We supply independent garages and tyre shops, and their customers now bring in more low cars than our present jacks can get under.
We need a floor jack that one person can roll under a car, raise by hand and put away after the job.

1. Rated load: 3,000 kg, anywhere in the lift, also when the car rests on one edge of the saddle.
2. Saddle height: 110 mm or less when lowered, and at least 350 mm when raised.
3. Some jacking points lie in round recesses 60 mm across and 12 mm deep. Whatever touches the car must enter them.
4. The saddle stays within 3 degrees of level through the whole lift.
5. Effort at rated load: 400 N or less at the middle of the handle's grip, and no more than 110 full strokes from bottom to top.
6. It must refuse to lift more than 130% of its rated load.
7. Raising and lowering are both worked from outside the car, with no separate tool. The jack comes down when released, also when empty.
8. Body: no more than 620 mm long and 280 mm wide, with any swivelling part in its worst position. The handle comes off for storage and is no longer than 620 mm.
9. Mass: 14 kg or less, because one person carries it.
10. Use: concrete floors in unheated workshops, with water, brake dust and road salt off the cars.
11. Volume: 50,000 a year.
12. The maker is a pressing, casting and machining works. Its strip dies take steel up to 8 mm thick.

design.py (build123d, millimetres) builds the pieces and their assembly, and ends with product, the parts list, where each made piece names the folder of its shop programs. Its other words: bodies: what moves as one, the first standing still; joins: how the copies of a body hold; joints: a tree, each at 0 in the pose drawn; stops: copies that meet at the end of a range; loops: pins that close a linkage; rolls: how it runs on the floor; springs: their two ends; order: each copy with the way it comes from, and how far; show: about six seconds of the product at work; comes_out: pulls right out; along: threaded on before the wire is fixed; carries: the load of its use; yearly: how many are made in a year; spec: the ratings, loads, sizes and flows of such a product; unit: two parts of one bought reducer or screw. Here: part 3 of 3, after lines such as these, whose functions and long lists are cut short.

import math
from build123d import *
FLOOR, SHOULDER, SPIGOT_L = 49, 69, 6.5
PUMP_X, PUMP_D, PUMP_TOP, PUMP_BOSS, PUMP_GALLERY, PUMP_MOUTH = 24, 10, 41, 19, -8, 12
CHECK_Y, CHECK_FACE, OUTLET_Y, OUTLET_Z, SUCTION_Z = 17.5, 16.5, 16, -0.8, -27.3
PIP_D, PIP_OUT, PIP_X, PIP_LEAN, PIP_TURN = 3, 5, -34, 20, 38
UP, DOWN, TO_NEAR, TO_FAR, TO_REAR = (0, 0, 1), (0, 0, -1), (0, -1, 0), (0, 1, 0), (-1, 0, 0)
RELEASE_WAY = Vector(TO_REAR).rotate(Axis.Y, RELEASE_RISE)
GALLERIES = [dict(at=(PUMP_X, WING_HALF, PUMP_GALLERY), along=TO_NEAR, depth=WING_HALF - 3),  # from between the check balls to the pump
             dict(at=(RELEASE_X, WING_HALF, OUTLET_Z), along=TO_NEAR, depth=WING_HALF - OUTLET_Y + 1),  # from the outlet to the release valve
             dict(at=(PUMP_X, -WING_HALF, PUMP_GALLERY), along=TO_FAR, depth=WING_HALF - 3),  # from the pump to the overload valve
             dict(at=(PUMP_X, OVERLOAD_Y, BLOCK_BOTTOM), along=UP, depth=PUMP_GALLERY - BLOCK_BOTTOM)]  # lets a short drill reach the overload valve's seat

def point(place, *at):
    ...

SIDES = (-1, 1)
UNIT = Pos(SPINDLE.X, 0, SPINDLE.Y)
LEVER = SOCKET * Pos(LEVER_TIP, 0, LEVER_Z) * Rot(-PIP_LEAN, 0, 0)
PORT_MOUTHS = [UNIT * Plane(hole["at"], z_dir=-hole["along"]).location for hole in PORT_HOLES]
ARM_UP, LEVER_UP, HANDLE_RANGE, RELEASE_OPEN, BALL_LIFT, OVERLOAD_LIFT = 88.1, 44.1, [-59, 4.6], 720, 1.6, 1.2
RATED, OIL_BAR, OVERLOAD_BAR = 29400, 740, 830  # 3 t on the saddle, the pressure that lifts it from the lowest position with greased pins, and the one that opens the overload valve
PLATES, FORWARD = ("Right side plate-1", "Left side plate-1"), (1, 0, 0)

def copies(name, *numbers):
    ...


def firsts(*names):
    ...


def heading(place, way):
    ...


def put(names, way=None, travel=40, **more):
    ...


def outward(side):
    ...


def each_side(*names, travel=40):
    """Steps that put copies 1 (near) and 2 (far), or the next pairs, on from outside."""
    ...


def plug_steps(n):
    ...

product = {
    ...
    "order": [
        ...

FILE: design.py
        {"group": "ram", "steps": [put("Ram-1"), put("Piston back-up ring-1", TO_REAR), put("Piston seal-1", TO_REAR)]},
        {"group": "cylinder", "steps": [put("Cylinder-1"), put("@ram", TO_REAR, 150)]},
        {"group": "top nut", "steps": [put("Top nut-1"), put("Rod seal-1", FORWARD), put("Reservoir seal-2", TO_REAR)]},
        {"group": "plunger", "steps": [put("Plunger-1"), put("Plunger seal-1", DOWN)]},
        {"group": "release", "steps": [put("Release screw-1"), put("Release seal-1", -RELEASE_WAY), put("Release key pin-1", TO_FAR)]},
        {"group": "unit", "steps": [
            put("Valve base-1"), put("Inlet ball-1", UP), put("Outlet ball-1", UP), *plug_steps(1),
            *(put(f"Gallery {name}-{n}", -Vector(gallery["along"])) for n, gallery in enumerate(GALLERIES, 1) for name in ("ball", "screw")),
            *(put(name, UP, 60) for name in firsts("Overload ball", "Spring guide", "Overload spring", "Adjusting screw")), *plug_steps(2),
            *each_side(("Spring anchor", 1)), put("Rocking link-1", UP), put("Rocker pin-1", TO_NEAR, 70), put("Strainer-1", heading(PORT_MOUTHS[0], UP)),
            *(put(name, FORWARD, 130) for name in ("Reservoir seal-1", "Cylinder ring-1", "@cylinder", "Reservoir-1", "@top nut")),
            put("@plunger", UP, 60), put("@socket", UP), put(copies("Socket pin", 1, 2), TO_FAR, 70),
            put(copies("Split pin", 1, 2), UP), put("Release ball-1", RELEASE_WAY, 60), put("@release", RELEASE_WAY, 60), put("Filler plug-1", UP)]},
        {"group": "linkage", "steps": [
            put("@arm"), put("@head", FORWARD, 70), put("Tip pin-1", TO_NEAR, 90), put("Cross pin-1", TO_NEAR, 80), put("Link pin-1", TO_NEAR, 130),
            *each_side(("Tip pin circlip", 1), ("Cross pin circlip", 1), ("Spring anchor", 3), ("Link washer", 1)),
            put("@unit", TO_REAR, 70), put("Ram pin-1", DOWN), *each_side(("Return spring", 1)), put(firsts("Rear spindle", "Pivot shaft"), TO_NEAR, 160)]},
        {"group": "lever", "steps": [put("Lever-1"), put("Locking pip-1", heading(LEVER, UP)), put("Grip-1", TO_REAR, 110)]},
        {"group": "handle", "steps": [put("Carry handle-1"), *(put(f"Handle sleeve-{n}", outward(-s)) for n, s in enumerate(SIDES, 1))]},

        put(f"@{PLATES[1]}"), put(firsts("Front axle", "Nose rod", "Tie rod"), TO_NEAR), put("@linkage", TO_NEAR, 200), put(f"@{PLATES[0]}", TO_NEAR, 60),
        *(put(f"Link circlip-{n}", path=[[0, 3.5 * s, 0], [0, 0, 80]]) for n, s in enumerate(SIDES, 3)),  # with the arm raised these lie in the open
        *each_side(("Tie washer", 1), ("Tie bolt", 1), ("Spring washer", 1), ("Frame nut", 1)),

        put("Cover-1", UP), put("@handle", path=[[-11, 0, 14], [0, 0, 60]]), put("Pivot bolt-1", TO_NEAR, 180),
        *each_side(("Handle shim", 1), ("Wave washer", 1), ("Handle washer", 1), ("Spring washer", 5), ("Frame nut", 5)),
        *each_side(("Wheel bush", 1), ("Front wheel", 1), ("Wheel washer", 1), ("Spring washer", 3), ("Frame nut", 3)),
        *(put([f"Castor {part}-{n}" for part in ("head", "fork", "wheel")], DOWN) for n in (1, 2)), put(copies("Castor washer", 1, 2), UP), put(copies("Castor nut", 1, 2), UP),
        put("@lever", heading(LEVER, TO_REAR), 60,
            turn={"at": point(LEVER, 0, 0, 0), "axis": heading(LEVER, TO_REAR), "angle": PIP_TURN})],
    "show": [
        *(step for k in range(1, 5) for step in ({"move": {"pump": 44, "inlet valve": BALL_LIFT, "outlet valve": 0, "lift": 22 * (k - 1)}, "seconds": 0.45},
                                                 {"move": {"pump": 0, "inlet valve": 0, "outlet valve": BALL_LIFT, "lift": 22 * k}, "seconds": 0.65})),
        {"move": {"outlet valve": 0, "release": 360}, "seconds": 0.5}, {"move": {"lift": 0, "release valve": 1}, "seconds": 1.5},
        {"move": {"release": 0, "release valve": 0}, "seconds": 0.3}],
    "carries": [{"on": ["Saddle-1"], "newtons": RATED}],

    "spec": {
        "size": [None, 230, None], "grams": 14000,
        "work": [{"drive": "pump", "by": "arm", "out": "plunger", "travel": 20, "newtons": round(OIL_BAR / 10 * math.pi * PUMP_D**2 / 4, -1)},
                 {"drive": "ram", "by": "fluid", "out": "lift", "travel": 88}],
        "loads": [{"in": "Cylinder-1", "bar": OVERLOAD_BAR}, {"joint": "pump", "newtons": 400}],
        "flows": [
            {"of": "hydraulic oil", "bar": OIL_BAR, "in": point(PORT_MOUTHS[0], 0, 0, -6), "out": point(UNIT, FLOOR - 2, OUTLET_Y, OUTLET_Z),
             "open": {"inlet valve": BALL_LIFT, "outlet valve": BALL_LIFT}, "shut": {"inlet valve": 0, "outlet valve": 0}, "bore": 1.5},
            {"of": "hydraulic oil", "bar": OIL_BAR, "in": point(UNIT, FLOOR - 2, OUTLET_Y, OUTLET_Z), "out": point(PORT_MOUTHS[1], 0, 0, -2),
             "open": {"release": RELEASE_OPEN, "release valve": 2}, "shut": {"release": 0, "release valve": 0}, "bore": 1},
            {"of": "hydraulic oil", "bar": OVERLOAD_BAR, "in": point(UNIT, PUMP_X, -10, PUMP_GALLERY), "out": point(PORT_MOUTHS[2], 0, 0, -2),
             "open": {"overload valve": OVERLOAD_LIFT}, "shut": {"overload valve": 0}, "bore": 0.5}]},
}
